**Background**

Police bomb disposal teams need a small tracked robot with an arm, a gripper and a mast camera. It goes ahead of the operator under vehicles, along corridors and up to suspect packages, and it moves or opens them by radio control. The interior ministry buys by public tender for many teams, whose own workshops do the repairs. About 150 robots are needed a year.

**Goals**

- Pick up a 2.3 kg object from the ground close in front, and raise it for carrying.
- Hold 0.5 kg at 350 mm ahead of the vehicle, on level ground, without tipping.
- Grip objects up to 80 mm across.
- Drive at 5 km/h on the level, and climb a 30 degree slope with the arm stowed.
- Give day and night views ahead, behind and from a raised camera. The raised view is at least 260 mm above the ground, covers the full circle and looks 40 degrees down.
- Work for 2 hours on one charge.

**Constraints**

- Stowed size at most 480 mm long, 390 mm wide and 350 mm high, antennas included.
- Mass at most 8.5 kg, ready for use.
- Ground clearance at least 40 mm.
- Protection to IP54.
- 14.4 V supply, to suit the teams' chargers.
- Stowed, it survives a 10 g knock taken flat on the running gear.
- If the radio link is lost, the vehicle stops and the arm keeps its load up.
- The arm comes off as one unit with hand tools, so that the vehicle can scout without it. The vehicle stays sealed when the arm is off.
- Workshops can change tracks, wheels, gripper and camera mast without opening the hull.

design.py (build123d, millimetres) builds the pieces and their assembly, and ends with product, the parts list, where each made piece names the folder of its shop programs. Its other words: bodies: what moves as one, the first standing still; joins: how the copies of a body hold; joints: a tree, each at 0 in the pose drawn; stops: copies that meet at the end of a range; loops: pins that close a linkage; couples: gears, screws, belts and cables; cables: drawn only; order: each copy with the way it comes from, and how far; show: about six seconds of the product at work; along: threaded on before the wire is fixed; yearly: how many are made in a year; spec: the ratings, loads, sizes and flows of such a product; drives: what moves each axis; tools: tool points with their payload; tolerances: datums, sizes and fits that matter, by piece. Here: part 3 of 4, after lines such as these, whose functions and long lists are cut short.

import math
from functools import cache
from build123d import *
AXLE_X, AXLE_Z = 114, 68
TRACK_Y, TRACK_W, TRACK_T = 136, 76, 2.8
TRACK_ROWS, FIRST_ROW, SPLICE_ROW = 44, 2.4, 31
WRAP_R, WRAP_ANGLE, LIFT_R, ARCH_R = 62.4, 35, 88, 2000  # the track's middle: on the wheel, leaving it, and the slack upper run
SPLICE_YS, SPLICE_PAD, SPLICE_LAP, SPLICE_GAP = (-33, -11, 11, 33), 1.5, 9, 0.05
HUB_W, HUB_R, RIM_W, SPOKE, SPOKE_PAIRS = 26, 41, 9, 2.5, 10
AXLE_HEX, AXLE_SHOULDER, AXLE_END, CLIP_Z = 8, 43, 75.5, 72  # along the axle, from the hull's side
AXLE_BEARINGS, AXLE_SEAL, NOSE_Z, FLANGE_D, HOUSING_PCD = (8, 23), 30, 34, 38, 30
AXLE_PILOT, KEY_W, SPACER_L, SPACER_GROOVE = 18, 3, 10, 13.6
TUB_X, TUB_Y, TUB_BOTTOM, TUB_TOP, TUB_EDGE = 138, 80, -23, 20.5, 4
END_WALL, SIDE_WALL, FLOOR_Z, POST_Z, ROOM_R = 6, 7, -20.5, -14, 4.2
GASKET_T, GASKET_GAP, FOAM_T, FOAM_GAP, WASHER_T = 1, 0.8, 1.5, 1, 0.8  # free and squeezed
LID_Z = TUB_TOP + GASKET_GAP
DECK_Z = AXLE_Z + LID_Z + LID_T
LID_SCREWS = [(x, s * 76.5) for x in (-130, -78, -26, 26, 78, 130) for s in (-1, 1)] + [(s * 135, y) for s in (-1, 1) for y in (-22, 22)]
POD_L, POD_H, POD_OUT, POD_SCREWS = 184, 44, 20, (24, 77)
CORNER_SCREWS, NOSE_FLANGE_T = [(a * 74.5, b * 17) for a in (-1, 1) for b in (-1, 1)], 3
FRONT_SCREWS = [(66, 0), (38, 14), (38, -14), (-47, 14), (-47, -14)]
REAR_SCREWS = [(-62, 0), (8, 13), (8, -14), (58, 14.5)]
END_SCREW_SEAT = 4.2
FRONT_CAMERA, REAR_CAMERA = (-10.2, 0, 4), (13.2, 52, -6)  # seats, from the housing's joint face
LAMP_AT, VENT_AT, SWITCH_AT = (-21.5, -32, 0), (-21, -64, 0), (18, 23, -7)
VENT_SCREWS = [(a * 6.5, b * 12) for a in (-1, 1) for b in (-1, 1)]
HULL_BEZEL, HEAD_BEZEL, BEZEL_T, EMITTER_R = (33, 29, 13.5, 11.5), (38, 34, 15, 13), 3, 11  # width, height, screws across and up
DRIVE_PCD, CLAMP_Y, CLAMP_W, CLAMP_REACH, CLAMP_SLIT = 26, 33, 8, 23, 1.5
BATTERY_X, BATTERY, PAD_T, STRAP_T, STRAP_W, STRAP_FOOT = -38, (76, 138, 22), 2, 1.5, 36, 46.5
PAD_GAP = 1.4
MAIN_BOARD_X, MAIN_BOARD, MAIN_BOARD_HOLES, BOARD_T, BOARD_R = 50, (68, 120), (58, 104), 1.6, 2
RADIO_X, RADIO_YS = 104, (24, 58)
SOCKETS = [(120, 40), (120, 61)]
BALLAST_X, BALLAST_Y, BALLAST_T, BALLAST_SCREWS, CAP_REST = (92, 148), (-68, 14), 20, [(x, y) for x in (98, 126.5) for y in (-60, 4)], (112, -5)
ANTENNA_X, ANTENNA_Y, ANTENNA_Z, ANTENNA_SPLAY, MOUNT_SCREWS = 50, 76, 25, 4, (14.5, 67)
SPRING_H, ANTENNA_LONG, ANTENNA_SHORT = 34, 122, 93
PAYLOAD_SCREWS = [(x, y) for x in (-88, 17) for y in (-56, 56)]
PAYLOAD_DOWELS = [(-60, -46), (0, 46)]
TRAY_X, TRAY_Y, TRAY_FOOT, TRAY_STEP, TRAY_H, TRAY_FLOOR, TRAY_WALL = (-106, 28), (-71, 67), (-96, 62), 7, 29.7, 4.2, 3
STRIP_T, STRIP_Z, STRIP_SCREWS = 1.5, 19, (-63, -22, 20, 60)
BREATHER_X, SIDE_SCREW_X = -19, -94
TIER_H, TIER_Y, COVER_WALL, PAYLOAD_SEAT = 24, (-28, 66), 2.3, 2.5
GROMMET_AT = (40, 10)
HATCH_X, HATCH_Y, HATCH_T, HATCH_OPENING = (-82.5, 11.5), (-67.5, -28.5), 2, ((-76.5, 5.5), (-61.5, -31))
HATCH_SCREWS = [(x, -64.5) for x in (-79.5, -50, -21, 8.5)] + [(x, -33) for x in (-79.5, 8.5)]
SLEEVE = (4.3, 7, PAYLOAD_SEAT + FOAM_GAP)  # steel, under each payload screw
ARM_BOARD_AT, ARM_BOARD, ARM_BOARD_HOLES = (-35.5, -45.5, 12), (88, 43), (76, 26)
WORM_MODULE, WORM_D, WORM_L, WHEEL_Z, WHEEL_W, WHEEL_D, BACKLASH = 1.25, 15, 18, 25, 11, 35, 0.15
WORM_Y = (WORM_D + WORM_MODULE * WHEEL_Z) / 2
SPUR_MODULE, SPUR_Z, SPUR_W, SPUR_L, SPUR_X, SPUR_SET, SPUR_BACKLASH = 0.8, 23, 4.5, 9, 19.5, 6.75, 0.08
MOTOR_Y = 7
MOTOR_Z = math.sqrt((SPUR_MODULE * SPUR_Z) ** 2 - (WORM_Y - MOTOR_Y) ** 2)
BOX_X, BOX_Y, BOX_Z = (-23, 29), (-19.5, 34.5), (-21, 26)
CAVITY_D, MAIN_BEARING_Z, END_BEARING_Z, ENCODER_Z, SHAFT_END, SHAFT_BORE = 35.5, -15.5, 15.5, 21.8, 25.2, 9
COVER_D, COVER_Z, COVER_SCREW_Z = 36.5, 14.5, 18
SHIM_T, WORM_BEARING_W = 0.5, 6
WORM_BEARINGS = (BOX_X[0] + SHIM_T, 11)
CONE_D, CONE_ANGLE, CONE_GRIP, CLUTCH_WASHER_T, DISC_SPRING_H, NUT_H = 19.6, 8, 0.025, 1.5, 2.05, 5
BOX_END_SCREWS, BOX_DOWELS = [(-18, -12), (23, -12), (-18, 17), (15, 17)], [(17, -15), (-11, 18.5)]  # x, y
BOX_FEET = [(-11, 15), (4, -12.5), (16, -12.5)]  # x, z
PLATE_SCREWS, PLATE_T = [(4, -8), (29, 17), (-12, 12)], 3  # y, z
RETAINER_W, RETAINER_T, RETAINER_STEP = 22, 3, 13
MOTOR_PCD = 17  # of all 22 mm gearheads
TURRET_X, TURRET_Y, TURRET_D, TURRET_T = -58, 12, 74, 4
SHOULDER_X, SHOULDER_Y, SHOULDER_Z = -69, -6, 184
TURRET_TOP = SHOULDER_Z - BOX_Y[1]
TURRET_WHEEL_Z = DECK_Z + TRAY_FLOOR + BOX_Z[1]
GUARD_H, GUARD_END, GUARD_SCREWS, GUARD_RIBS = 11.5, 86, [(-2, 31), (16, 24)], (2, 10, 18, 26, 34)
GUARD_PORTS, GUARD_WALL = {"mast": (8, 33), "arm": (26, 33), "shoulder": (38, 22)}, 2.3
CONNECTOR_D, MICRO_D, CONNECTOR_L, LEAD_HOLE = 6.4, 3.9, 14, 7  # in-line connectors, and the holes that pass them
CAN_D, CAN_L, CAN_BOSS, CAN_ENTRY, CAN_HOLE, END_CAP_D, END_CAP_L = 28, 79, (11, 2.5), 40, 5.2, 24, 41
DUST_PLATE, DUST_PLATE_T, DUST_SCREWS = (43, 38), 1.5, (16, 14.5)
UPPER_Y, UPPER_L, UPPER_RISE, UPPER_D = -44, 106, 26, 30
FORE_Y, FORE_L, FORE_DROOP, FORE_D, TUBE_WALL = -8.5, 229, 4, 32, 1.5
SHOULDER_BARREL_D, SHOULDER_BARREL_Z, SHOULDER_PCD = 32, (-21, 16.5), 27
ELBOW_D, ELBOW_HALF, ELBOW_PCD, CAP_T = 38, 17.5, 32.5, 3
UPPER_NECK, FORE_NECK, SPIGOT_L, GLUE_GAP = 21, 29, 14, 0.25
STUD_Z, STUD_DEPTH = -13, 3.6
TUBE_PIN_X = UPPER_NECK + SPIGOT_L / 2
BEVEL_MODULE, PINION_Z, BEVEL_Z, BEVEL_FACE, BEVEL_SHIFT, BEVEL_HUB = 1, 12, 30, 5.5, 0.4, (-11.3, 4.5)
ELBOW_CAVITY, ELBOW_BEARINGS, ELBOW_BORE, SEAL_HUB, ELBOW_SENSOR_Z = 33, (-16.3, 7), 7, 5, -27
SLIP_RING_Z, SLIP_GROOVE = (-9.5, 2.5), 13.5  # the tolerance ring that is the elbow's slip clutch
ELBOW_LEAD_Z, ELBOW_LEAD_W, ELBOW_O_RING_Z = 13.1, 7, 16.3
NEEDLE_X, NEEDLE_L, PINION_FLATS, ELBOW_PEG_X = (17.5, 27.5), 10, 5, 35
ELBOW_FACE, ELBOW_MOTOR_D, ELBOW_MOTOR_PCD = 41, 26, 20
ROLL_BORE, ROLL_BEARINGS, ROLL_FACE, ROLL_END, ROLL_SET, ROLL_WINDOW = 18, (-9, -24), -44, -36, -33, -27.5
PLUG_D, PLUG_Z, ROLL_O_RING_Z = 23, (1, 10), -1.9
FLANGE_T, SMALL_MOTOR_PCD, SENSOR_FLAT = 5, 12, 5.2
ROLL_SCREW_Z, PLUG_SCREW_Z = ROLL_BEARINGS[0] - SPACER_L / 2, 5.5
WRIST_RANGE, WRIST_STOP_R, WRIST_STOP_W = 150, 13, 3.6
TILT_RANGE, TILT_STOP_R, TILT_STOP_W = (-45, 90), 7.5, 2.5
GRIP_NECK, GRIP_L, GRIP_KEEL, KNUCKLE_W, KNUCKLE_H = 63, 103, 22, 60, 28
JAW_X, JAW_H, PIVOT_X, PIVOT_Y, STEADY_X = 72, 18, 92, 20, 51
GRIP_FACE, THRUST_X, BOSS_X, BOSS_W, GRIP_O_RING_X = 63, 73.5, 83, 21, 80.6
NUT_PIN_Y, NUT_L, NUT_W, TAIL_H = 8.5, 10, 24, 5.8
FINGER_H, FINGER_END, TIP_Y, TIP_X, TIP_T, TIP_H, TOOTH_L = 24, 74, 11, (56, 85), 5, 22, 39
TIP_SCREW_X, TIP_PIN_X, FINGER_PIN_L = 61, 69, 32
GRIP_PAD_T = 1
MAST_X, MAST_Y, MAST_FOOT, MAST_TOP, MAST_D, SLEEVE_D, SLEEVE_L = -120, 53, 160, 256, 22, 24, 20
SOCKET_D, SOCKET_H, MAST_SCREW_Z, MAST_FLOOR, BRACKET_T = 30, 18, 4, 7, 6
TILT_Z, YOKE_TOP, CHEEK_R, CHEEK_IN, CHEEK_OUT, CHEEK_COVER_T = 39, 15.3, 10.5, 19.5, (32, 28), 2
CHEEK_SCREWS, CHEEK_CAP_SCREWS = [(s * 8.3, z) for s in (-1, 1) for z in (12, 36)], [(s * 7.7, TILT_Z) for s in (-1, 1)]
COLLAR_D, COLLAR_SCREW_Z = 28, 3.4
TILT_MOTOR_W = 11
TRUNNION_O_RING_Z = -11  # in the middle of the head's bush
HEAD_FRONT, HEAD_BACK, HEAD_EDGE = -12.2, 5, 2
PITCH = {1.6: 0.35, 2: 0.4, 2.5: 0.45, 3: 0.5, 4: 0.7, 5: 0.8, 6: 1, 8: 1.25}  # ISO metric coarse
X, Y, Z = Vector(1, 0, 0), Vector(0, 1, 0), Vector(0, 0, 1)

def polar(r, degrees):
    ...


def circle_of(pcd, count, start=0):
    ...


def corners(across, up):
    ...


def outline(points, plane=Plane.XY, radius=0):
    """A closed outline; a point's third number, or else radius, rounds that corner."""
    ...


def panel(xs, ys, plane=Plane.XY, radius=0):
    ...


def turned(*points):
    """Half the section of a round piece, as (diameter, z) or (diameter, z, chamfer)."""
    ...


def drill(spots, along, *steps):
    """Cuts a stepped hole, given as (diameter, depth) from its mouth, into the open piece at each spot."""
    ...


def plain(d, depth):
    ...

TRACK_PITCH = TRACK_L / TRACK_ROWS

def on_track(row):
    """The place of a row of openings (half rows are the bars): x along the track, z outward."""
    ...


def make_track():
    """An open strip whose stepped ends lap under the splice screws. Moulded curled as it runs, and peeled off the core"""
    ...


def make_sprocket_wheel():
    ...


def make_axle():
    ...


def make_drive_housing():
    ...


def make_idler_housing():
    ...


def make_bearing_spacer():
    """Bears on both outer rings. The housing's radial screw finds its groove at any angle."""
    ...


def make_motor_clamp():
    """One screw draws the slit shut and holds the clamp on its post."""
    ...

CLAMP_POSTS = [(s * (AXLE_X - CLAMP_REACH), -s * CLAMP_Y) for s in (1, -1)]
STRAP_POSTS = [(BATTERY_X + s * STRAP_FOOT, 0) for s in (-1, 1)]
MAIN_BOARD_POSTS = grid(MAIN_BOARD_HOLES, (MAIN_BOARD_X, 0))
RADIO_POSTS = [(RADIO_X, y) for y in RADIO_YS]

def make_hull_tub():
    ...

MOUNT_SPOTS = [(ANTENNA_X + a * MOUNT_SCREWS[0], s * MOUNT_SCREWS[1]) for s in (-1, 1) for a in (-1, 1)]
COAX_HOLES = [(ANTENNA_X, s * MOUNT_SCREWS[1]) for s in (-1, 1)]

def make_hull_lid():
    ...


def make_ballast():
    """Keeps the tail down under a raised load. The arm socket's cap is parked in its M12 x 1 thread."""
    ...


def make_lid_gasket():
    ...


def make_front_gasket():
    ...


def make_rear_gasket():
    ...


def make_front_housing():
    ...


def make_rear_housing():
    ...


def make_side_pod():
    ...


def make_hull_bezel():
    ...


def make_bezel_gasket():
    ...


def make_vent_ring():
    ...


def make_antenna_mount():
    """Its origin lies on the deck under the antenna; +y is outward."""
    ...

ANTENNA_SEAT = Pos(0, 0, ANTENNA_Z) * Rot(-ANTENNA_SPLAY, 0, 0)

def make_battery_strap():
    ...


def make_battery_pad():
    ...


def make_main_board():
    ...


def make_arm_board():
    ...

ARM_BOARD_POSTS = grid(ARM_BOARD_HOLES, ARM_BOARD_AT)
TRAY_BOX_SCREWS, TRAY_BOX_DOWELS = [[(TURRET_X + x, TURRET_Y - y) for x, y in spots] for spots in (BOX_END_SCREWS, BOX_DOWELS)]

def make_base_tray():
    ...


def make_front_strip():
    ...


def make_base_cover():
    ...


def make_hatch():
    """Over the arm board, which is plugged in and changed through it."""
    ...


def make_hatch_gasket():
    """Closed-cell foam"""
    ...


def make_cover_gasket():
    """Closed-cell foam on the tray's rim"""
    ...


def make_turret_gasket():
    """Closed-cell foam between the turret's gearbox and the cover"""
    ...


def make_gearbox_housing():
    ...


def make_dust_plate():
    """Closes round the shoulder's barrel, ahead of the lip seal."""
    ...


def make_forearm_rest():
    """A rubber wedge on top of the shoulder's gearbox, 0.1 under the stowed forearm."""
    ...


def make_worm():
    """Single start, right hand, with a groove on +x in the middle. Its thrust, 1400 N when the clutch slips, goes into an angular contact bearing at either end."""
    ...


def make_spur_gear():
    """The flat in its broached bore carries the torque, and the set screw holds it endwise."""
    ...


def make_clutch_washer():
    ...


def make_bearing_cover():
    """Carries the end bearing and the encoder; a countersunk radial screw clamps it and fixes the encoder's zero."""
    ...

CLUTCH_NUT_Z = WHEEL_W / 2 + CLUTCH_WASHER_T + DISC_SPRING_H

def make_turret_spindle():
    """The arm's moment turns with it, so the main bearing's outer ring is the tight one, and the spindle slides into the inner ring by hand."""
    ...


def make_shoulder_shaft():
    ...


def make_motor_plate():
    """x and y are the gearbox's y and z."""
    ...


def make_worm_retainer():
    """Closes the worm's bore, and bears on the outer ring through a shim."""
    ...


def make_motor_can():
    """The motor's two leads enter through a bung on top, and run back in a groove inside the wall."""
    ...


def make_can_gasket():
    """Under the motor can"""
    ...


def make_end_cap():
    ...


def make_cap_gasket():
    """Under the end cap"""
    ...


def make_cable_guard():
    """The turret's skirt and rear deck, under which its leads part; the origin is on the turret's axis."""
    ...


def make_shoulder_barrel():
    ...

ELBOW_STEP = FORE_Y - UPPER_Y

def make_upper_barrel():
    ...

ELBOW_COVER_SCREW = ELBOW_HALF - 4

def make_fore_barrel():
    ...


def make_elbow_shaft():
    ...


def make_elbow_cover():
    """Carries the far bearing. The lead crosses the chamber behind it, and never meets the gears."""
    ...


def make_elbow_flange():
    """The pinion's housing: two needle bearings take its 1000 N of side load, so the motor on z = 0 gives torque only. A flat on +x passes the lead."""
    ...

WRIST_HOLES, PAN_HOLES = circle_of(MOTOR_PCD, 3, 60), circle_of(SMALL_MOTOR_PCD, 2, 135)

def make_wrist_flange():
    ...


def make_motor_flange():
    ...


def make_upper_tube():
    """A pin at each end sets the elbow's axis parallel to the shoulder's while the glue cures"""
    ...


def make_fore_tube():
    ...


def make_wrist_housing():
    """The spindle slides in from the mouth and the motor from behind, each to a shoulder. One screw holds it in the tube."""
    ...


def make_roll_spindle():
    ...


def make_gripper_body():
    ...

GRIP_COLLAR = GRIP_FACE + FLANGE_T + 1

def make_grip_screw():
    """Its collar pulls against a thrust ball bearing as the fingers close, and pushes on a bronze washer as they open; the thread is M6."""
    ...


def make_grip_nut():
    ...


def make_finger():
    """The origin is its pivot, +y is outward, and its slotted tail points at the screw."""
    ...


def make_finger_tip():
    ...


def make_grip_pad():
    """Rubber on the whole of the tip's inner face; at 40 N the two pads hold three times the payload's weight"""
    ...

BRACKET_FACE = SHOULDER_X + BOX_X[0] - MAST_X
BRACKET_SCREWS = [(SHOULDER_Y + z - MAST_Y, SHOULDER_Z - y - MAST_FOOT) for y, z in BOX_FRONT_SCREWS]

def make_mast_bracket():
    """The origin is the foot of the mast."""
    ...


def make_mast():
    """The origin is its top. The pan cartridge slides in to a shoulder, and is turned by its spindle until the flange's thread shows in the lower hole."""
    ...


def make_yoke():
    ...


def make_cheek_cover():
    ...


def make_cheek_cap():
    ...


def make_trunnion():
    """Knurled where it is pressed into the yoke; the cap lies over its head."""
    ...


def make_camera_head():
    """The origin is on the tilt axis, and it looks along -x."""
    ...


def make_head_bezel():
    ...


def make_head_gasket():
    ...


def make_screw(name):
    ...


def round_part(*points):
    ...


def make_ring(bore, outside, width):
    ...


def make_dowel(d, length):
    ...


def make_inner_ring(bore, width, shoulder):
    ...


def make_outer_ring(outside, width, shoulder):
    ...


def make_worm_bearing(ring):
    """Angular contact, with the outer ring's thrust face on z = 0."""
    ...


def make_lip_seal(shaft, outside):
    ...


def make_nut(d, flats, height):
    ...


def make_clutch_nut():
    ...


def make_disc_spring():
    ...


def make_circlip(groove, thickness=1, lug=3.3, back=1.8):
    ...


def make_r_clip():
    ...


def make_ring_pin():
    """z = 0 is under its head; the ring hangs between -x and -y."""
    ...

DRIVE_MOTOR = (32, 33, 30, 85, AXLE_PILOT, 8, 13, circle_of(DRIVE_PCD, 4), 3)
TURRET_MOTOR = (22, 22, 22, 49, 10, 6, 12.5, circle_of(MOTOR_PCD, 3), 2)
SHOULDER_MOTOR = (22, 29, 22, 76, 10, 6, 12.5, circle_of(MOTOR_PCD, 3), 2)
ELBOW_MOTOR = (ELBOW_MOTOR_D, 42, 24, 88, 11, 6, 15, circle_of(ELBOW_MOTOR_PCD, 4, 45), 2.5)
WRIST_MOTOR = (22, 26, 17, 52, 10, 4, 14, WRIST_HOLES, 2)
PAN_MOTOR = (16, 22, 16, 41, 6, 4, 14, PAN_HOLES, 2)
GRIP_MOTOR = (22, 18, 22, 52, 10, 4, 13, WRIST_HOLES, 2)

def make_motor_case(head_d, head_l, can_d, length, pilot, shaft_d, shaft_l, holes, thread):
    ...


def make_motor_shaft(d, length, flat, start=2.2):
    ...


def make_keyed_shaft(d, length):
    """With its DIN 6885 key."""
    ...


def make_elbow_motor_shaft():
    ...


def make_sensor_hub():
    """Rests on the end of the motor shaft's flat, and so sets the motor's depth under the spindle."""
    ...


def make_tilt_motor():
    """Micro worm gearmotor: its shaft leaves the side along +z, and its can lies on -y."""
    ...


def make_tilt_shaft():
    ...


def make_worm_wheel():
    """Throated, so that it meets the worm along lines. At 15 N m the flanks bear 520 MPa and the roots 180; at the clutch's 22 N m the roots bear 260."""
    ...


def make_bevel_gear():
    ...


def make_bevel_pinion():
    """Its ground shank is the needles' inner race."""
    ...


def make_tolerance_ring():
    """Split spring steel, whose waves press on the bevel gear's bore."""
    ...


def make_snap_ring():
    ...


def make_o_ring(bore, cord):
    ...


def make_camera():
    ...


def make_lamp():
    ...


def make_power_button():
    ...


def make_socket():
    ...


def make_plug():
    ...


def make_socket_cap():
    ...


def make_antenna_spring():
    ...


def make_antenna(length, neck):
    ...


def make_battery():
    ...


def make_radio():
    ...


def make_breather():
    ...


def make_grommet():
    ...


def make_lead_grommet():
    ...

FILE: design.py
def make_bung(hole, depth, rim, *ways):
    """A slit rubber bung, pushed into a hole round its leads."""
    stem = round(1.08 * hole, 1)
    with BuildPart() as bung:
        revolve(turned((0, -depth), (stem, -depth, 0.5), (stem, 0), (hole + 2 * rim, 0), (hole + 2 * rim, 1, 0.3), (0, 1)), Axis.Z)
        for d, x, y in ways:
            drill([(x, y, 1)], -Z, *plain(d, depth + 1))
    return bung.part


TURRET_WAYS = {"mast": (2.4, -2.4, -0.8), "arm": (2.4, 0.4, -1.8), "plus": (1.6, 2.7, 0.2), "minus": (1.6, 0.6, 1.4)}  # each lead's diameter and place in the spindle


def make_connector(d):
    """Socket and plug, mated."""
    return round_part((0, 0), (d, 0), (d, 5.5), (d - 0.6, 5.5), (d - 0.6, 6.3), (d, 6.3), (d, 11), (0.65 * d, CONNECTOR_L), (0, CONNECTOR_L))


def make_lead_clip():
    with BuildPart() as clip:
        extrude(outline([(-8, 0), (8, 0), (8, 5), (-6.5, 5), (-6.5, 4), (7, 4), (7, 1), (-8, 1)]), amount=4, both=True)
    return clip.part


def make_lock_nut():
    with BuildPart() as nut:
        add(make_nut(4, 7, 3.2))
        revolve(turned((4, 3.2), (6.6, 3.2), (6.6, 5, 0.5), (4, 5)), Axis.Z)
    return nut.part


def make_disc(d, thickness):
    return round_part((0, 0), (d, 0), (d, thickness), (0, thickness))


def make_lever_screw():
    with BuildPart() as screw:
        revolve(turned((0, -10), (4, -10, 0.5), (4, 0), (9, 0), (9, 5, 0.5), (0, 5)), Axis.Z)
        with BuildSketch(Plane.XY.offset(1.5)):
            add(outline([(0, -3), (8, -3), (10, -5.5), (23, -5.5), (23, 5.5), (10, 5.5), (8, 3), (0, 3)], radius=1))
            add(panel((12, 20.5), (-3, 3), radius=1), mode=Mode.SUBTRACT)
        extrude(amount=3)
    return screw.part


# ---- Where each copy stands

def aim(spot, z, x=None):
    return Plane(spot, x_dir=x, z_dir=z).location


def on(frame, spots, z=Z):
    return [frame * aim(spot, z) for spot in spots]


def way(frame, direction=Z):
    return (frame * Pos(direction)).position - frame.position


def turn(degrees):
    return Rot(0, 0, degrees)


def wheel_angle(x, side):
    """The turn that puts a tooth into a row of openings at the bottom of the wheel."""
    nearest = (FIRST_ROW - x + TRACK_PITCH / 2) % TRACK_PITCH - TRACK_PITCH / 2
    return -side * (math.degrees(nearest / WRAP_R) - 90 + (54 if x < 0 else 0))


HULL, DECK = Pos(0, 0, AXLE_Z), Pos(0, 0, DECK_Z)
FRONT, REAR = HULL * Pos(-TUB_X - GASKET_GAP), HULL * Pos(TUB_X + GASKET_GAP)
CORNERS = [(-AXLE_X, -1), (AXLE_X, -1), (-AXLE_X, 1), (AXLE_X, 1)]  # left idler, left drive, right drive, right idler
HUBS = [aim((x, s * TUB_Y, AXLE_Z), s * Y, -s * X) for x, s in CORNERS]
AXLES = [aim((x, s * TUB_Y, AXLE_Z), s * Y, X) * turn(wheel_angle(x, s)) for x, s in CORNERS]
DRIVEN, IDLE = (1, 2), (0, 3)
TRACKS = [HULL * Pos(0, s * TRACK_Y) for s in (-1, 1)]
PODS = [aim((0, s * TUB_Y, AXLE_Z), s * Y, X) for s in (-1, 1)]
MOUNTS = [DECK * Pos(ANTENNA_X, s * ANTENNA_Y) * turn(90 - 90 * s) for s in (-1, 1)]
COVER = DECK * Pos(0, 0, TRAY_H)

BOXES = [aim((TURRET_X, TURRET_Y, TURRET_WHEEL_Z), -Z, X), aim((SHOULDER_X, SHOULDER_Y, SHOULDER_Z), Y, X)]
WORMS = [box * aim((0, WORM_Y, 0), X, -Y) for box in BOXES]
FACE_TO_FACE = [worm * aim((0, 0, z), inward) for worm in WORMS for z, inward in ((WORM_BEARINGS[0], Z), (WORM_BEARINGS[1] + WORM_BEARING_W, -Z))]
PLATES = [box * aim((BOX_X[1], 0, 0), X, Y) for box in BOXES]
WORM_MOTORS = [plate * aim((MOTOR_Y, MOTOR_Z, PLATE_T), -Z, X) for plate in PLATES]
SPUR_LINE = -math.degrees(math.atan2(MOTOR_Z, WORM_Y - MOTOR_Y))
SPUR_MESH = SPUR_LINE + 180 + (SPUR_LINE - 180) % (360 / SPUR_Z) + 180 / SPUR_Z
SPURS = [worm * Pos(*centre, SPUR_X + SPUR_L) * turn(angle) * Rot(180, 0, 0) for worm in WORMS for centre, angle in (((0, 0), 180), ((WORM_Y - MOTOR_Y, -MOTOR_Z), SPUR_MESH))]
TURRET = Pos(TURRET_X, TURRET_Y, TURRET_TOP)

UPPER_WAY, FORE_WAY = Vector(-polar(1, UPPER_RISE)[0], 0, polar(1, UPPER_RISE)[1]), Vector(polar(1, FORE_DROOP)[0], 0, -polar(1, FORE_DROOP)[1])
SHOULDER = aim((SHOULDER_X, UPPER_Y, SHOULDER_Z), Y, UPPER_WAY)
SHAFTS = [BOXES[0], aim(BOXES[1].position, Y, UPPER_WAY)]
ELBOW = aim(SHOULDER.position + UPPER_WAY * UPPER_L, Y, -UPPER_WAY)
FORE = aim(ELBOW.position + Y * ELBOW_STEP, Y, FORE_WAY)
BEVEL = aim(FORE.position, -Y, -UPPER_WAY)
PINION = FORE * aim((0, 0, 0), X, -Z) * turn(BEVEL_Z / PINION_Z * ((UPPER_RISE - FORE_DROOP) % (360 / BEVEL_Z)) + 180 / PINION_Z)
FOREARM = aim(FORE.position, Y.cross(-FORE_WAY), FORE_WAY)  # x along it, z up
GRIPPER = FOREARM * Pos(FORE_L + PLUG_Z[0])
FINGERS = [GRIPPER * Pos(PIVOT_X, -PIVOT_Y) * Rot(180, 0, 0), GRIPPER * Pos(PIVOT_X, PIVOT_Y)]
GRIP_AXIS = GRIPPER * aim((0, 0, 0), X, -Z)

YOKE = Pos(MAST_X, MAST_Y, MAST_TOP)
BRACKET = Pos(MAST_X, MAST_Y, MAST_FOOT)
HEAD = YOKE * Pos(0, 0, TILT_Z)
ROLLS = [FOREARM * aim((FORE_L, 0, 0), X, -Z), YOKE * turn(-90)]  # wrist, camera pan
SPINDLES = [ROLLS[0] * turn(90), YOKE * turn(90)]
FLANGES = [*[roll * Pos(0, 0, ROLL_FACE) * turn(180) for roll in ROLLS], GRIP_AXIS * Pos(0, 0, GRIP_FACE) * turn(90)]  # wrist, camera pan, grip
WRIST_PLUGS = [(*polar((WRIST_MOTOR[2] + MICRO_D) / 2 + 0.05, a), 6.5 - WRIST_MOTOR[3]) for a in (-45, -100)]
ELBOW_FLANGE = FORE * aim((ELBOW_FACE, 0, 0), -X, Z)
TILT_MOTOR = YOKE * aim((0, TILT_MOTOR_W - CHEEK_OUT[0], TILT_Z), Y, -X)
CAMERAS = [FRONT * aim(FRONT_CAMERA, -X, Y) * Pos(0, 0, GASKET_GAP), REAR * aim(REAR_CAMERA, X, Y) * Pos(0, 0, GASKET_GAP), HEAD * aim((HEAD_FRONT - GASKET_GAP, 0, 0), -X, Y)]
VENT = FRONT * aim(VENT_AT, -X, Y)
CAN, END_CAP = PLATES[1] * Pos(0, 0, PLATE_T + GASKET_GAP), BOXES[1] * Pos(0, 0, BOX_Z[1] + GASKET_GAP)


def up(frames, z):
    return [frame * Pos(0, 0, z) for frame in frames]


def pairs(frames, zs):
    return [frame * Pos(0, 0, z) for frame in frames for z in zs]


def each(frames, spots, z=Z):
    return [place for frame in frames for place in on(frame, spots, z)]


def flat(spots, z):
    return [(x, y, z) for x, y in spots]


AT = {
    "Hull tub": [HULL],
    "Hull lid": up([HULL], LID_Z),
    "Lid gasket": up([HULL], TUB_TOP - 0.1),
    "Lid screw": on(DECK, flat(LID_SCREWS, 0)),
    "Side pod": PODS,
    "Pod screw": each(PODS, [(x, 0, 4) for x in POD_SCREWS]),
    "Front housing": [FRONT],
    "Rear housing": [REAR],
    "Front gasket": [FRONT * aim((-0.1, 0, 0), X, Y)],
    "Rear gasket": [REAR * aim((0.1 - GASKET_T, 0, 0), X, Y)],
    "End screw": on(FRONT, [(-END_SCREW_SEAT, y, z) for y, z in FRONT_SCREWS], -X) + on(REAR, [(END_SCREW_SEAT, y, z) for y, z in REAR_SCREWS], X),
    "Corner screw": on(FRONT, [(-NOSE_FLANGE_T, y, z) for y, z in CORNER_SCREWS], -X),
    "Bezel gasket": up(CAMERAS[:2], -GASKET_GAP - 0.1),
    "Hull bezel": CAMERAS[:2],
    "Bezel screw": each(CAMERAS[:2], flat(corners(*HULL_BEZEL[2:]), BEZEL_T)),
    "Camera": CAMERAS,
    "Camera window": up(CAMERAS, BEZEL_T - 1.2),
    "Lamp": [FRONT * aim(LAMP_AT, -X)],
    "Microphone": up([VENT], -7.5),
    "Vent membrane": up([VENT], -0.5),
    "Vent ring": [VENT],
    "Vent screw": on(VENT, flat(VENT_SCREWS, 1.5)),
    "Power button": [REAR * aim(SWITCH_AT, X)],
    "Button nut": [REAR * Pos(-3) * aim(SWITCH_AT, -X)],
    "Socket": on(DECK, flat(SOCKETS, 0)),
    "Arm plug": on(DECK, flat(SOCKETS[:1], 7)),
    "Socket cap": on(DECK, flat(SOCKETS[1:], 7) + [(*CAP_REST, BALLAST_T)]),  # the second is for the arm's socket
    "Ballast": [DECK],
    "Ballast screw": on(DECK, flat(BALLAST_SCREWS, 5)),
    "Lead grommet": on(DECK, flat(COAX_HOLES, 0)),
    "Antenna mount": MOUNTS,
    "Mount screw": on(DECK, flat(MOUNT_SPOTS, 5)),
    "Antenna spring": [mount * ANTENNA_SEAT for mount in MOUNTS],
    "Antenna nut": [mount * ANTENNA_SEAT * aim((0, 0, -7), -Z) for mount in MOUNTS],
    "Video antenna": up([MOUNTS[0] * ANTENNA_SEAT], SPRING_H),
    "Data antenna": up([MOUNTS[1] * ANTENNA_SEAT], SPRING_H),
    "Battery pad": [HULL * Pos(BATTERY_X, 0, FLOOR_Z)],
    "Battery": [HULL * Pos(BATTERY_X, 0, FLOOR_Z + PAD_GAP)],
    "Battery strap": [HULL * Pos(BATTERY_X, 0, POST_Z)],
    "Strap screw": on(HULL, flat(STRAP_POSTS, POST_Z + STRAP_T)),
    "Main board": [HULL * Pos(MAIN_BOARD_X, 0, POST_Z)],
    "Board screw": on(HULL, flat(MAIN_BOARD_POSTS, POST_Z + BOARD_T)) + on(DECK, flat(ARM_BOARD_POSTS, ARM_BOARD_AT[2] + BOARD_T)),
    "Radio": [HULL * Pos(RADIO_X, sum(RADIO_YS) / 2, POST_Z)],
    "Radio screw": on(HULL, flat(RADIO_POSTS, POST_Z + 12)),
    "Drive motor": up([HUBS[k] for k in DRIVEN], -SIDE_WALL),
    "Drive motor shaft": up([AXLES[k] for k in DRIVEN], -SIDE_WALL),
    "Drive motor screw": each([HUBS[k] for k in DRIVEN], flat(circle_of(DRIVE_PCD, 4), -3.5)),
    "Motor clamp": [aim((s * AXLE_X, -s * CLAMP_Y, AXLE_Z), s * Y, -s * X) for s in (1, -1)],
    "Clamp screw": on(HULL, flat(CLAMP_POSTS, 6)),
    "Drive housing": [HUBS[k] for k in DRIVEN],
    "Idler housing": [HUBS[k] for k in IDLE],
    "Housing screw": each(HUBS, flat(circle_of(HOUSING_PCD, 4, 45), 6)),
    "Bearing 6800 outer": pairs(HUBS, AXLE_BEARINGS) + pairs(ROLLS, ROLL_BEARINGS),
    "Bearing 6800 inner": pairs(HUBS, AXLE_BEARINGS) + pairs(ROLLS, ROLL_BEARINGS),
    "Bearing spacer": up(HUBS, AXLE_BEARINGS[0] + 5) + up(ROLLS, ROLL_BEARINGS[1] + 5),
    "Spacer screw": each(HUBS, [(0, -SPACER_GROOVE / 2 - 6, AXLE_BEARINGS[0] + 5 + SPACER_L / 2)], -Y),
    "Axle": AXLES,
    "Circlip 10": up(AXLES, AXLE_BEARINGS[1] + 5) + up(SPINDLES, ROLL_BEARINGS[1] - 1),
    "Axle seal": up(HUBS, AXLE_SEAL),
    "Sprocket wheel": up(AXLES, AXLE_SHOULDER + HUB_W / 2),
    "Wheel washer": up(AXLES, AXLE_SHOULDER + HUB_W),
    "Wheel clip": [axle * Pos(0, 0, CLIP_Z) * turn(90) for axle in AXLES],
    "Track": TRACKS,
    "Splice screw": each([track * on_track(SPLICE_ROW) for track in TRACKS], [(0, y, TRACK_T / 2 + SPLICE_PAD - 0.2) for y in SPLICE_YS]),
    "Splice nut": each([track * on_track(SPLICE_ROW) for track in TRACKS], [(0, y, -TRACK_T / 2 - 0.2) for y in SPLICE_YS], -Z),
    "Base tray": [DECK],
    "Base dowel": on(DECK, flat(PAYLOAD_DOWELS, -5.5)),
    "Payload washer": on(COVER, flat(PAYLOAD_SCREWS, PAYLOAD_SEAT)),
    "Payload screw": on(COVER, flat(PAYLOAD_SCREWS, PAYLOAD_SEAT + WASHER_T)),
    "Front strip": [DECK * aim((TRAY_X[0] - STRIP_T, 0, STRIP_Z), X, Y)],
    "Strip screw": on(DECK, [(TRAY_X[0] - STRIP_T, y, STRIP_Z) for y in STRIP_SCREWS], -X),
    "Breather": on(DECK, [(BREATHER_X, TRAY_Y[0], STRIP_Z)], -Y),
    "Accessory screw": on(DECK, [(SIDE_SCREW_X, TRAY_Y[0], STRIP_Z)], -Y),
    "Cover gasket": up([COVER], -(FOAM_T + FOAM_GAP) / 2),
    "Turret gasket": up(BOXES[:1], BOX_Z[0] - (FOAM_T + FOAM_GAP) / 2),
    "Base cover": [COVER],
    "Payload sleeve": on(COVER, flat(PAYLOAD_SCREWS, -FOAM_GAP)),
    "Hatch gasket": up([COVER], PAYLOAD_SEAT - (FOAM_T - FOAM_GAP) / 2),
    "Hatch": up([COVER], PAYLOAD_SEAT + FOAM_GAP),
    "Hatch screw": on(COVER, flat(HATCH_SCREWS, PAYLOAD_SEAT + FOAM_GAP + HATCH_T)),
    "Grommet": [COVER * aim((TRAY_X[1], *GROMMET_AT), X)],
    "Arm board": [DECK * Pos(ARM_BOARD_AT)],
    "Gearbox housing": BOXES,
    "Gearbox screw": on(DECK, flat(TRAY_BOX_SCREWS, 0), -Z),
    "Gearbox dowel": on(BOXES[0], flat(BOX_DOWELS, BOX_Z[1] - 4.5)),
    "Lead clip": [DECK * aim((TURRET_X + 17, TURRET_Y - BOX_Y[0], 39), X, -Z)],
    "Gearbox seal": [box * aim((0, 0, BOX_Z[0] + 4), -Z) for box in BOXES],
    "Bearing 6804 outer": up(BOXES, MAIN_BEARING_Z),
    "Bearing 6804 inner": up(BOXES, MAIN_BEARING_Z),
    "Bearing 6801 outer": up(BOXES, END_BEARING_Z) + up([FORE], ELBOW_BEARINGS[1]),
    "Bearing 6801 inner": up(BOXES, END_BEARING_Z) + up([FORE], ELBOW_BEARINGS[1]),
    "Bearing 707 outer": FACE_TO_FACE,
    "Bearing 707 inner": FACE_TO_FACE,
    "Worm shim": up(WORMS, BOX_X[0]),
    "Worm": WORMS,

    "Worm retainer": [box * aim((BOX_X[0], WORM_Y, 0), -X, Y) for box in BOXES],
    "Retainer screw": each(BOXES, [(BOX_X[0] - RETAINER_T, WORM_Y, s * RETAINER_STEP) for s in (-1, 1)], -X),
    "Spur gear": SPURS,
    "Gear set screw": each(SPURS, [(6.5, 0, SPUR_SET)], X),
    "Motor plate": PLATES,
    "Plate screw": on(PLATES[0], flat(PLATE_SCREWS, PLATE_T)),
    "Can screw": on(CAN, flat(PLATE_SCREWS, 2)),
    "Turret motor": WORM_MOTORS[:1],
    "Shoulder motor": WORM_MOTORS[1:],
    "Turret motor shaft": [SPURS[1] * aim((0, 0, SPUR_X + SPUR_L - BOX_X[1] - PLATE_T), Z, -Y)],
    "Shoulder motor shaft": [SPURS[3] * aim((0, 0, SPUR_X + SPUR_L - BOX_X[1] - PLATE_T), Z, -Y)],
    "Worm motor screw": each(WORM_MOTORS, flat(circle_of(MOTOR_PCD, 3), PLATE_T)),
    "Circlip 12": up(BOXES, END_BEARING_Z + 5),
    "Worm wheel": BOXES,
    "Clutch washer": up(BOXES, WHEEL_W / 2),
    "Disc spring": up(BOXES, WHEEL_W / 2 + CLUTCH_WASHER_T),
    "Clutch nut": up(BOXES, CLUTCH_NUT_Z),
    "Bearing cover": BOXES,
    "Cover screw": each(BOXES, [(BOX_X[0], 0, COVER_SCREW_Z)], -X),
    "Encoder": up(BOXES, ENCODER_Z),
    "Encoder ring": up(BOXES, ENCODER_Z + 0.3),
    "Turret spindle": SHAFTS[:1],
    "Turret bung": up([TURRET], -1),
    "Foot screw": on(BOXES[1], [(x, BOX_Y[1] + TURRET_T, z) for x, z in BOX_FEET], Y),
    "Cable guard": [TURRET],
    "Guard screw": on(TURRET, flat(GUARD_SCREWS, 4.5)),
    "Lead connector": on(TURRET, flat([GUARD_PORTS["mast"], GUARD_PORTS["arm"]], GUARD_H - GUARD_WALL)),
    "Micro connector": on(TURRET, flat([GUARD_PORTS["shoulder"]], GUARD_H - GUARD_WALL)) + up(SPINDLES, -CONNECTOR_L / 2) + on(FLANGES[0], WRIST_PLUGS),
    "Can gasket": up([CAN], -GASKET_GAP - 0.1),
    "Motor can": [CAN],
    "Can bung": [CAN * aim((MOTOR_Y - CAN_D / 2 - 1, MOTOR_Z, CAN_ENTRY), -X, Y)],
    "Cap gasket": up([END_CAP], -GASKET_GAP - 0.1),
    "End cap": [END_CAP],
    "End cap screw": on(END_CAP, flat(BOX_END_SCREWS, 3)),
    "Lead bung": up([END_CAP], END_CAP_L) + on(BRACKET, [(0, 0, 0)], -Z),
    "Dust plate": [BOXES[1] * aim((0, 0, BOX_Z[0]), -Z, X)],
    "Forearm rest": [Pos(SHOULDER_X, FORE_Y, SHOULDER_Z - BOX_Y[0])],
    "Dust screw": on(BOXES[1], flat(corners(*DUST_SCREWS), BOX_Z[0] - DUST_PLATE_T), -Z),
    "Shoulder shaft": SHAFTS[1:],
    "Shoulder barrel": [SHOULDER],
    "Barrel screw": on(SHOULDER, flat(circle_of(SHOULDER_PCD, 6, 30), SHOULDER_BARREL_Z[0] - CAP_T), -Z) + on(ELBOW, flat(circle_of(ELBOW_PCD, 4, 45), -ELBOW_HALF - CAP_T), -Z),
    "Arm dowel": on(SHOULDER, flat(circle_of(SHOULDER_PCD, 2), SHOULDER_BARREL_Z[0] - CAP_T)) + on(ELBOW, flat(circle_of(ELBOW_PCD, 2), -ELBOW_HALF - CAP_T)),
    "Upper tube": [SHOULDER * aim((UPPER_NECK, 0, 0), X, -Z)],
    "Tube pin": on(SHOULDER, [(x, -UPPER_D / 2, 0) for x in (TUBE_PIN_X, UPPER_L - TUBE_PIN_X)], Y),
    "Upper barrel": [ELBOW],
    "Elbow shaft": [ELBOW],
    "Elbow plug": on(ELBOW, [(0, 0, -ELBOW_HALF - CAP_T)], -Z),
    "Elbow stud": on(ELBOW, [(0, ELBOW_D / 2 - STUD_DEPTH + 8.2, STUD_Z)], Y),  # locks in the thread's run-out
    "Elbow seal": up([ELBOW], ELBOW_HALF - 4),
    "Elbow encoder": up([FORE], ELBOW_SENSOR_Z),
    "Elbow encoder ring": up([FORE], -ELBOW_HALF - SEAL_HUB - 1.5),
    "Bearing 6802 outer": up([FORE], ELBOW_BEARINGS[0]),
    "Bearing 6802 inner": up([FORE], ELBOW_BEARINGS[0]),
    "Tolerance ring": up([FORE], SLIP_RING_Z[0] + 0.1),
    "Bevel gear": [BEVEL],
    "Snap ring": up([FORE], BEVEL_HUB[1]),
    "Fore barrel": [FORE],
    "Elbow cover": [FORE],
    "Elbow O-ring": up([FORE], ELBOW_O_RING_Z),
    "Elbow cover screw": on(FORE, [(0, ELBOW_D / 2, ELBOW_COVER_SCREW)], Y),
    "Bevel pinion": [PINION],
    "Needle bearing": on(FORE, [(x, 0, 0) for x in NEEDLE_X], X),
    "Pinion washer": on(FORE, [(NEEDLE_X[1] + NEEDLE_L, 0, 0)], X),
    "Elbow flange": [ELBOW_FLANGE],
    "Elbow motor": [ELBOW_FLANGE],
    "Elbow motor shaft": [PINION * aim((0, 0, ELBOW_FACE), -Z, X)],
    "Elbow motor screw": on(ELBOW_FLANGE, flat(circle_of(ELBOW_MOTOR_PCD, 4, 45), ELBOW_FACE - NEEDLE_X[0] - 2.7)),
    "Flange set screw": [frame * aim((0, s * r, z), s * Y) for frame, r, z in ((ELBOW_FLANGE, 15.9, ELBOW_FACE - ELBOW_PEG_X), (FLANGES[0], 14, FLANGE_T / 2), (FLANGES[2], 13.9, FLANGE_T / 2)) for s in (-1, 1)],
    "Fore tube": [FOREARM * aim((FORE_NECK, 0, 0), X, -Z)],
    "Wrist housing": ROLLS[:1],
    "Wrist screw": on(ROLLS[0], [(0, -FORE_D / 2, ROLL_SCREW_Z)], -Y),
    "Stop pin": on(ROLLS[0], [(-WRIST_STOP_R, 0, -4.8)]) + on(HEAD, [(0, HEAD_BEZEL[0] / 2 - 1.5, TILT_STOP_R)], Y),
    "Wrist flange": FLANGES[::2],
    "Motor flange": FLANGES[1:2],
    "Small motor screw": each(FLANGES[::2], flat(WRIST_HOLES, FLANGE_T)) + on(FLANGES[1], flat(PAN_HOLES, FLANGE_T)),
    "Wrist motor": FLANGES[:1],
    "Pan motor": FLANGES[1:2],
    "Grip motor": FLANGES[2:],
    "Wrist motor shaft": up(SPINDLES[:1], ROLL_FACE),
    "Pan motor shaft": up(SPINDLES[1:], ROLL_FACE),
    "Grip motor shaft": up([GRIP_AXIS], GRIP_FACE),
    "Roll sensor": up(FLANGES[:2], FLANGE_T),
    "Roll sensor hub": up(SPINDLES, ROLL_FACE + SENSOR_FLAT),
    "Roll spindle": SPINDLES,
    "Roll O-ring": up(SPINDLES, ROLL_O_RING_Z),
    "Spindle set screw": each(SPINDLES, [(0, 4.5, ROLL_SET)], Y) + on(GRIP_AXIS, [(0, 4.5, (GRIP_COLLAR + THRUST_X) / 2)], Y),
    "Gripper body": [GRIPPER],
    "Gripper screw": on(SPINDLES[0], [(0, 6 - GRIP_KEEL, PLUG_SCREW_Z)], -Y),
    "Steady screw": on(GRIPPER, [(STEADY_X, -GRIP_MOTOR[2] / 2 - 6, 0)], -Y),  # its tip bears on the motor
    "Grip washer": up([GRIP_AXIS], GRIP_FACE + FLANGE_T),
    "Grip screw": [GRIP_AXIS],
    "Thrust bearing ring": up([GRIP_AXIS], THRUST_X),
    "Thrust bearing": up([GRIP_AXIS], THRUST_X + 1.5),
    "Grip O-ring": up([GRIP_AXIS], GRIP_O_RING_X),
    "Grip nut": [GRIPPER * Pos(PIVOT_X)],
    "Nut pin": on(GRIPPER, [(PIVOT_X, s * NUT_PIN_Y, -8) for s in (-1, 1)]),
    "Finger": FINGERS,
    "Finger pin": on(GRIPPER, [(PIVOT_X, s * PIVOT_Y, -FINGER_PIN_L / 2) for s in (-1, 1)]),
    "Finger tip": [GRIPPER * aim((PIVOT_X, y, 0), -Y, X) for y in (TIP_T - PIVOT_Y - TIP_Y, PIVOT_Y + TIP_Y)],
    "Grip pad": [GRIPPER * aim((PIVOT_X, y, 0), -Y, X) for y in (TIP_T + GRIP_PAD_T - PIVOT_Y - TIP_Y, PIVOT_Y + TIP_Y - TIP_T)],
    "Tip screw": each(FINGERS, [(TIP_SCREW_X, TIP_Y + 6, 0)], Y),
    "Ring pin": [GRIPPER * aim((PIVOT_X + TIP_PIN_X, s * (PIVOT_Y + TIP_Y + 10), 0), s * Y, X if s < 0 else Z) for s in (-1, 1)],
    "Mast bracket": [BRACKET],
    "Bracket washer": on(BRACKET, [(BRACKET_FACE - BRACKET_T, y, z) for y, z in BRACKET_SCREWS], -X),
    "Bracket screw": on(BRACKET, [(BRACKET_FACE - BRACKET_T - WASHER_T, y, z) for y, z in BRACKET_SCREWS], -X),
    "Mast": ROLLS[1:],
    "Mast lever": [BRACKET * aim((-SOCKET_D / 2, 0, MAST_SCREW_Z), -X, Y)],
    "Mast foot screw": on(BRACKET, [(0, SOCKET_D / 2, MAST_SCREW_Z)], Y),
    "Mast screw": on(ROLLS[1], [(0, -SLEEVE_D / 2, ROLL_SCREW_Z)], -Y) + on(FLANGES[1], [(0, -MAST_D / 2, FLANGE_T / 2)], -Y),
    "Yoke": [YOKE],
    "Yoke screw": on(YOKE, [(COLLAR_D / 2, 0, PLUG_SCREW_Z)], X),
    "Collar screw": [YOKE * aim(out * COLLAR_D / 2 + Z * COLLAR_SCREW_Z, out) for out in (-X, Y)],
    "Tilt motor": [TILT_MOTOR],
    "Tilt motor shaft": [TILT_MOTOR],
    "Cheek cover": [YOKE * Pos(0, -CHEEK_OUT[0])],
    "Cheek cap": [HEAD * aim((0, CHEEK_OUT[1], 0), Y, X)],
    "Cheek screw": on(YOKE, [(x, -CHEEK_OUT[0] - CHEEK_COVER_T, z) for x, z in CHEEK_SCREWS], -Y) + on(YOKE, [(x, CHEEK_OUT[1] + 2, z) for x, z in CHEEK_CAP_SCREWS], Y),
    "Trunnion": [HEAD * aim((0, CHEEK_OUT[1], 0), Y)],
    "Trunnion O-ring": up([HEAD * aim((0, CHEEK_OUT[1], 0), Y)], TRUNNION_O_RING_Z),
    "Tilt O-ring": up([TILT_MOTOR], 0.75),
    "Head bush": [HEAD * aim((0, HEAD_BEZEL[0] / 2 - 4, 0), Y)],
    "Camera head": [HEAD],
    "Head gasket": up(CAMERAS[2:], -GASKET_GAP - 0.1),
    "Head bezel": CAMERAS[2:],
    "Head screw": on(CAMERAS[2], flat(corners(*HEAD_BEZEL[2:]), BEZEL_T)),
}

SCREWS = {
    "ISO4762 M2x6": ["Collar screw"],
    "ISO4762 M2x8": ["Head screw"],
    "ISO4762 M2.5x25": ["Elbow motor screw"],
    "ISO4762 M3x8": ["Pod screw", "Drive motor screw", "Plate screw", "Guard screw"],
    "ISO4762 M3x10": ["End screw", "Mount screw", "Tip screw", "Ballast screw"],
    "ISO4762 M3x12": ["Housing screw", "Can screw"],
    "ISO4762 M3x16": ["Radio screw"],
    "ISO4762 M3x25": ["Clamp screw"],
    "ISO4762 M4x12": ["Gripper screw", "Bracket screw"],
    "ISO4762 M4x40": ["Payload screw"],
    "ISO4762 M6x8": ["Elbow plug"],
    "ISO7380 M2.5x5": ["Strip screw"],
    "ISO7380 M2.5x6": ["Elbow cover screw"],
    "ISO7380 M2.5x8": ["Barrel screw", "Corner screw"],
    "ISO7380 M3x5": ["Mast screw"],
    "ISO7380 M3x6": ["Strap screw", "Board screw", "Steady screw"],
    "ISO7380 M3x8": ["Lid screw", "Retainer screw", "Wrist screw"],
    "ISO7380 M3x10": ["End cap screw"],
    "ISO7380 M4x5": ["Accessory screw"],
    "ISO7380 M4x10": ["Splice screw", "Mast foot screw", "Yoke screw"],
    "ISO10642 M2x6": ["Worm motor screw", "Dust screw"],
    "ISO10642 M2x8": ["Small motor screw"],
    "ISO10642 M3x8": ["Cover screw"],
    "ISO10642 M3x10": ["Gearbox screw"],
    "ISO10642 M4x10": ["Foot screw"],
    "ISO4026 M3x3": ["Spindle set screw"],
    "ISO4026 M3x4": ["Gear set screw"],
    "ISO4026 M3x6": ["Spacer screw"],
    "ISO4026 M3x8": ["Flange set screw", "Elbow stud"],
    "TAPPING 2.2x6.5": ["Vent screw", "Cheek screw"],
    "TAPPING 2.2x9.5": ["Bezel screw", "Hatch screw"],
}
SCREW_SIZE = {name: size for size, names in SCREWS.items() for name in names}


def placed(name, piece):
    return [place * piece for place in AT[name]]


def screws(name):
    return placed(name, make_screw(SCREW_SIZE[name]))


if __name__ == "__main__":
    assembly = Compound(children=[
        *placed("Hull tub", make_hull_tub()),  # Hull tub
        *placed("Hull lid", make_hull_lid()),  # Hull lid
        *placed("Lid gasket", make_lid_gasket()),  # Lid gasket
        *screws("Lid screw"),  # Lid screw
        *placed("Side pod", make_side_pod()),  # Side pod
        *screws("Pod screw"),  # Pod screw
        *placed("Front housing", make_front_housing()),  # Front housing
        *placed("Rear housing", make_rear_housing()),  # Rear housing
        *placed("Front gasket", make_front_gasket()),  # Front gasket
        *placed("Rear gasket", make_rear_gasket()),  # Rear gasket
        *screws("End screw"),  # End screw
        *screws("Corner screw"),  # Corner screw
        *placed("Bezel gasket", make_bezel_gasket()),  # Bezel gasket
        *placed("Hull bezel", make_hull_bezel()),  # Hull bezel
        *screws("Bezel screw"),  # Bezel screw
        *placed("Camera", make_camera()),  # Camera
        *placed("Camera window", make_disc(15.8, 1)),  # Camera window
        *placed("Lamp", make_lamp()),  # Lamp
        *placed("Microphone", make_disc(9.7, 4.5)),  # Microphone
        *placed("Vent membrane", make_disc(22, 0.6)),  # Vent membrane
        *placed("Vent ring", make_vent_ring()),  # Vent ring
        *screws("Vent screw"),  # Vent screw
        *placed("Power button", make_power_button()),  # Power button
        *placed("Button nut", make_nut(12, 14, 3)),  # Button nut
        *placed("Socket", make_socket()),  # Socket
        *placed("Arm plug", make_plug()),  # Arm plug
        *placed("Socket cap", make_socket_cap()),  # Socket cap
        *placed("Lead grommet", make_lead_grommet()),  # Lead grommet
        *placed("Ballast", make_ballast()),  # Ballast
        *screws("Ballast screw"),  # Ballast screw
        *placed("Antenna mount", make_antenna_mount()),  # Antenna mount
        *screws("Mount screw"),  # Mount screw
        *placed("Antenna spring", make_antenna_spring()),  # Antenna spring
        *placed("Antenna nut", make_nut(8, 13, 4)),  # Antenna nut
        *placed("Video antenna", make_antenna(ANTENNA_SHORT, 1)),  # Video antenna
        *placed("Data antenna", make_antenna(ANTENNA_LONG, 24)),  # Data antenna
        *placed("Battery pad", make_battery_pad()),  # Battery pad
        *placed("Battery", make_battery()),  # Battery
        *placed("Battery strap", make_battery_strap()),  # Battery strap
        *screws("Strap screw"),  # Strap screw
        *placed("Main board", make_main_board()),  # Main board
        *screws("Board screw"),  # Board screw
        *placed("Radio", make_radio()),  # Radio
        *screws("Radio screw"),  # Radio screw
        *placed("Drive motor", make_motor_case(*DRIVE_MOTOR)),  # Drive motor
        *placed("Drive motor shaft", make_keyed_shaft(*DRIVE_MOTOR[5:7])),  # Drive motor shaft
        *screws("Drive motor screw"),  # Drive motor screw
        *placed("Motor clamp", make_motor_clamp()),  # Motor clamp
        *screws("Clamp screw"),  # Clamp screw
        *placed("Drive housing", make_drive_housing()),  # Drive housing
        *placed("Idler housing", make_idler_housing()),  # Idler housing
        *screws("Housing screw"),  # Housing screw
        *placed("Bearing 6800 outer", make_outer_ring(19, 5, 12.9)),  # Bearing 6800 outer
        *placed("Bearing 6800 inner", make_inner_ring(10, 5, 12.9)),  # Bearing 6800 inner
        *placed("Bearing spacer", make_bearing_spacer()),  # Bearing spacer
        *screws("Spacer screw"),  # Spacer screw
        *placed("Axle", make_axle()),  # Axle
        *placed("Circlip 10", make_circlip(9.6)),  # Circlip 10
        *placed("Axle seal", make_lip_seal(10, 19.1)),  # Axle seal
        *placed("Sprocket wheel", make_sprocket_wheel()),  # Sprocket wheel
        *placed("Wheel washer", make_ring(8.4, 16, 1.6)),  # Wheel washer
        *placed("Wheel clip", make_r_clip()),  # Wheel clip
        *placed("Track", make_track()),  # Track
        *screws("Splice screw"),  # Splice screw
        *placed("Splice nut", make_lock_nut()),  # Splice nut
        *placed("Base tray", make_base_tray()),  # Base tray
        *placed("Base dowel", make_dowel(4, 10)),  # Base dowel
        *placed("Payload washer", make_ring(4.3, 9, WASHER_T)),  # Payload washer
        *screws("Payload screw"),  # Payload screw
        *placed("Front strip", make_front_strip()),  # Front strip
        *screws("Strip screw"),  # Strip screw
        *placed("Breather", make_breather()),  # Breather
        *screws("Accessory screw"),  # Accessory screw
        *placed("Cover gasket", make_cover_gasket()),  # Cover gasket
        *placed("Turret gasket", make_turret_gasket()),  # Turret gasket
        *placed("Base cover", make_base_cover()),  # Base cover
        *placed("Payload sleeve", make_ring(*SLEEVE)),  # Payload sleeve
        *placed("Hatch gasket", make_hatch_gasket()),  # Hatch gasket
        *placed("Hatch", make_hatch()),  # Hatch
        *screws("Hatch screw"),  # Hatch screw
        *placed("Grommet", make_grommet()),  # Grommet
        *placed("Arm board", make_arm_board()),  # Arm board
        *placed("Gearbox housing", make_gearbox_housing()),  # Gearbox housing
        *screws("Gearbox screw"),  # Gearbox screw
        *placed("Gearbox dowel", make_dowel(3, 8)),  # Gearbox dowel
        *placed("Lead clip", make_lead_clip()),  # Lead clip
        *placed("Gearbox seal", make_lip_seal(22, 32.1)),  # Gearbox seal
        *placed("Bearing 6804 outer", make_outer_ring(32, 7, 23.8)),  # Bearing 6804 outer
        *placed("Bearing 6804 inner", make_inner_ring(20, 7, 23.8)),  # Bearing 6804 inner
        *placed("Bearing 6801 outer", make_outer_ring(21, 5, 14.9)),  # Bearing 6801 outer
        *placed("Bearing 6801 inner", make_inner_ring(12, 5, 14.9)),  # Bearing 6801 inner
        *placed("Bearing 707 outer", make_worm_bearing("outer")),  # Bearing 707 outer
        *placed("Bearing 707 inner", make_worm_bearing("inner")),  # Bearing 707 inner
        *placed("Worm shim", make_ring(13, 18.9, SHIM_T)),  # Worm shim
        *placed("Worm", make_worm()),  # Worm
        *placed("Worm retainer", make_worm_retainer()),  # Worm retainer
        *screws("Retainer screw"),  # Retainer screw
        *placed("Spur gear", make_spur_gear()),  # Spur gear
        *screws("Gear set screw"),  # Gear set screw
        *placed("Motor plate", make_motor_plate()),  # Motor plate
        *screws("Plate screw"),  # Plate screw
        *screws("Can screw"),  # Can screw
        *placed("Turret motor", make_motor_case(*TURRET_MOTOR)),  # Turret motor
        *placed("Shoulder motor", make_motor_case(*SHOULDER_MOTOR)),  # Shoulder motor
        *placed("Turret motor shaft", make_motor_shaft(*TURRET_MOTOR[5:7], 0.5)),  # Turret motor shaft
        *placed("Shoulder motor shaft", make_motor_shaft(*SHOULDER_MOTOR[5:7], 0.5)),  # Shoulder motor shaft
        *screws("Worm motor screw"),  # Worm motor screw
        *placed("Circlip 12", make_circlip(11.5)),  # Circlip 12
        *placed("Worm wheel", make_worm_wheel()),  # Worm wheel
        *placed("Clutch washer", make_clutch_washer()),  # Clutch washer
        *placed("Disc spring", make_disc_spring()),  # Disc spring
        *placed("Clutch nut", make_clutch_nut()),  # Clutch nut
        *placed("Bearing cover", make_bearing_cover()),  # Bearing cover
        *screws("Cover screw"),  # Cover screw
        *placed("Encoder", make_ring(17, 27.9, 3.5)),  # Encoder
        *placed("Encoder ring", make_ring(12.04, 16, 3)),  # Encoder ring
        *placed("Turret spindle", make_turret_spindle()),  # Turret spindle
        *placed("Turret bung", make_bung(SHAFT_BORE, 4, 0.5, *TURRET_WAYS.values())),  # Turret bung
        *screws("Foot screw"),  # Foot screw
        *placed("Cable guard", make_cable_guard()),  # Cable guard
        *screws("Guard screw"),  # Guard screw
        *placed("Lead connector", make_connector(CONNECTOR_D)),  # Lead connector
        *placed("Micro connector", make_connector(MICRO_D)),  # Micro connector
        *placed("Can gasket", make_can_gasket()),  # Can gasket
        *placed("Motor can", make_motor_can()),  # Motor can
        *placed("Can bung", make_bung(CAN_HOLE, 2, 1, (1.6, -1.1, 0), (1.6, 1.1, 0))),  # Can bung
        *placed("Cap gasket", make_cap_gasket()),  # Cap gasket
        *placed("End cap", make_end_cap()),  # End cap
        *screws("End cap screw"),  # End cap screw
        *placed("Lead bung", make_bung(LEAD_HOLE, 2.5, 1, (2.4, 0, 0))),  # Lead bung
        *placed("Dust plate", make_dust_plate()),  # Dust plate
        *screws("Dust screw"),  # Dust screw
        *placed("Forearm rest", make_forearm_rest()),  # Forearm rest
        *placed("Shoulder shaft", make_shoulder_shaft()),  # Shoulder shaft
        *placed("Shoulder barrel", make_shoulder_barrel()),  # Shoulder barrel
        *screws("Barrel screw"),  # Barrel screw
        *placed("Arm dowel", make_dowel(3, 8)),  # Arm dowel
        *placed("Upper tube", make_upper_tube()),  # Upper tube
        *placed("Tube pin", make_dowel(3, 6)),  # Tube pin
        *placed("Upper barrel", make_upper_barrel()),  # Upper barrel
        *placed("Elbow shaft", make_elbow_shaft()),  # Elbow shaft
        *screws("Elbow plug"),  # Elbow plug
        *screws("Elbow stud"),  # Elbow stud
        *placed("Elbow seal", make_lip_seal(22, 28.1)),  # Elbow seal
        *placed("Elbow encoder", make_ring(17.6, 25.9, 2.5)),  # Elbow encoder
        *placed("Elbow encoder ring", make_ring(19, 21.5, 1.5)),  # Elbow encoder ring
        *placed("Bearing 6802 outer", make_outer_ring(24, 5, 17.9)),  # Bearing 6802 outer
        *placed("Bearing 6802 inner", make_inner_ring(15, 5, 17.9)),  # Bearing 6802 inner
        *placed("Tolerance ring", make_tolerance_ring()),  # Tolerance ring
        *placed("Bevel gear", make_bevel_gear()),  # Bevel gear
        *placed("Snap ring", make_snap_ring()),  # Snap ring
        *placed("Fore barrel", make_fore_barrel()),  # Fore barrel
        *placed("Elbow cover", make_elbow_cover()),  # Elbow cover
        *placed("Elbow O-ring", make_o_ring(31, 1)),  # Elbow O-ring
        *screws("Elbow cover screw"),  # Elbow cover screw
        *placed("Bevel pinion", make_bevel_pinion()),  # Bevel pinion
        *placed("Needle bearing", make_ring(10, 14, NEEDLE_L)),  # Needle bearing
        *placed("Pinion washer", make_ring(6.5, 13.9, 1)),  # Pinion washer
        *placed("Elbow flange", make_elbow_flange()),  # Elbow flange
        *placed("Elbow motor", make_motor_case(*ELBOW_MOTOR)),  # Elbow motor
        *placed("Elbow motor shaft", make_elbow_motor_shaft()),  # Elbow motor shaft
        *screws("Elbow motor screw"),  # Elbow motor screw
        *screws("Flange set screw"),  # Flange set screw
        *placed("Fore tube", make_fore_tube()),  # Fore tube
        *placed("Wrist housing", make_wrist_housing()),  # Wrist housing
        *screws("Wrist screw"),  # Wrist screw
        *placed("Stop pin", make_dowel(2, 8)),  # Stop pin
        *placed("Wrist flange", make_wrist_flange()),  # Wrist flange
        *placed("Motor flange", make_motor_flange()),  # Motor flange
        *screws("Small motor screw"),  # Small motor screw
        *placed("Wrist motor", make_motor_case(*WRIST_MOTOR)),  # Wrist motor
        *placed("Pan motor", make_motor_case(*PAN_MOTOR)),  # Pan motor
        *placed("Grip motor", make_motor_case(*GRIP_MOTOR)),  # Grip motor
        *placed("Wrist motor shaft", make_motor_shaft(*WRIST_MOTOR[5:7], 0.5, SENSOR_FLAT)),  # Wrist motor shaft
        *placed("Pan motor shaft", make_motor_shaft(*PAN_MOTOR[5:7], 0.5, SENSOR_FLAT)),  # Pan motor shaft
        *placed("Grip motor shaft", make_motor_shaft(*GRIP_MOTOR[5:7], 0.5)),  # Grip motor shaft
        *placed("Roll sensor", make_ring(7, 15, 2.5)),  # Roll sensor
        *placed("Roll sensor hub", make_sensor_hub()),  # Roll sensor hub
        *placed("Roll spindle", make_roll_spindle()),  # Roll spindle
        *placed("Roll O-ring", make_o_ring(16, 1.5)),  # Roll O-ring
        *screws("Spindle set screw"),  # Spindle set screw
        *placed("Gripper body", make_gripper_body()),  # Gripper body
        *screws("Gripper screw"),  # Gripper screw
        *screws("Steady screw"),  # Steady screw
        *placed("Grip washer", make_ring(8, 16, 1)),  # Grip washer
        *placed("Grip screw", make_grip_screw()),  # Grip screw
        *placed("Thrust bearing ring", make_ring(8, 15.8, 1.5)),  # Thrust bearing ring
        *placed("Thrust bearing", make_ring(8.2, 16, 3.5)),  # Thrust bearing
        *placed("Grip O-ring", make_o_ring(6, 1)),  # Grip O-ring
        *placed("Grip nut", make_grip_nut()),  # Grip nut
        *placed("Nut pin", make_dowel(3, 16)),  # Nut pin
        *placed("Finger", make_finger()),  # Finger
        *placed("Finger pin", make_dowel(5, FINGER_PIN_L)),  # Finger pin
        *placed("Finger tip", make_finger_tip()),  # Finger tip
        *placed("Grip pad", make_grip_pad()),  # Grip pad
        *screws("Tip screw"),  # Tip screw
        *placed("Ring pin", make_ring_pin()),  # Ring pin
        *placed("Mast bracket", make_mast_bracket()),  # Mast bracket
        *placed("Bracket washer", make_ring(4.3, 9, WASHER_T)),  # Bracket washer
        *screws("Bracket screw"),  # Bracket screw
        *placed("Mast", make_mast()),  # Mast
        *placed("Mast lever", make_lever_screw()),  # Mast lever
        *screws("Mast foot screw"),  # Mast foot screw
        *screws("Mast screw"),  # Mast screw
        *placed("Yoke", make_yoke()),  # Yoke
        *screws("Yoke screw"),  # Yoke screw
        *screws("Collar screw"),  # Collar screw
        *placed("Tilt motor", make_tilt_motor()),  # Tilt motor
        *placed("Tilt motor shaft", make_tilt_shaft()),  # Tilt motor shaft
        *placed("Cheek cover", make_cheek_cover()),  # Cheek cover
        *placed("Cheek cap", make_cheek_cap()),  # Cheek cap
        *screws("Cheek screw"),  # Cheek screw
        *placed("Trunnion", make_trunnion()),  # Trunnion
        *placed("Trunnion O-ring", make_o_ring(6, 1)),  # Trunnion O-ring
        *placed("Tilt O-ring", make_o_ring(3, 1)),  # Tilt O-ring
        *placed("Head bush", make_ring(8.02, 10, 4)),  # Head bush
        *placed("Camera head", make_camera_head()),  # Camera head
        *placed("Head gasket", make_head_gasket()),  # Head gasket
        *placed("Head bezel", make_head_bezel()),  # Head bezel
        *screws("Head screw"),  # Head screw
    ])


# ---- The product

def copies(name, *numbers):
    return [f"{name}-{k}" for k in numbers or range(1, len(AT[name]) + 1)]


def group(*items):
    """Copies from names, or from (name, number, ...)."""
    return [copy for item in items for copy in (copies(item) if isinstance(item, str) else copies(*item))]


def made(material, finish, *names, **more):
    return {name: {"folder": name.lower().replace(" ", "_"), "material": material, "finish": finish, **more} for name in names}


def bought(what, material, finish, grams, **more):
    return {"bought": what, "material": material, "finish": finish, "grams": grams, **more}


def thread(male, d, start, end, pitch=None):
    start, end = [p if isinstance(p, tuple) else (0, 0, p) for p in (start, end)]
    return {"male": male, "d": d, "pitch": pitch or PITCH[d], "from": start, "to": end}
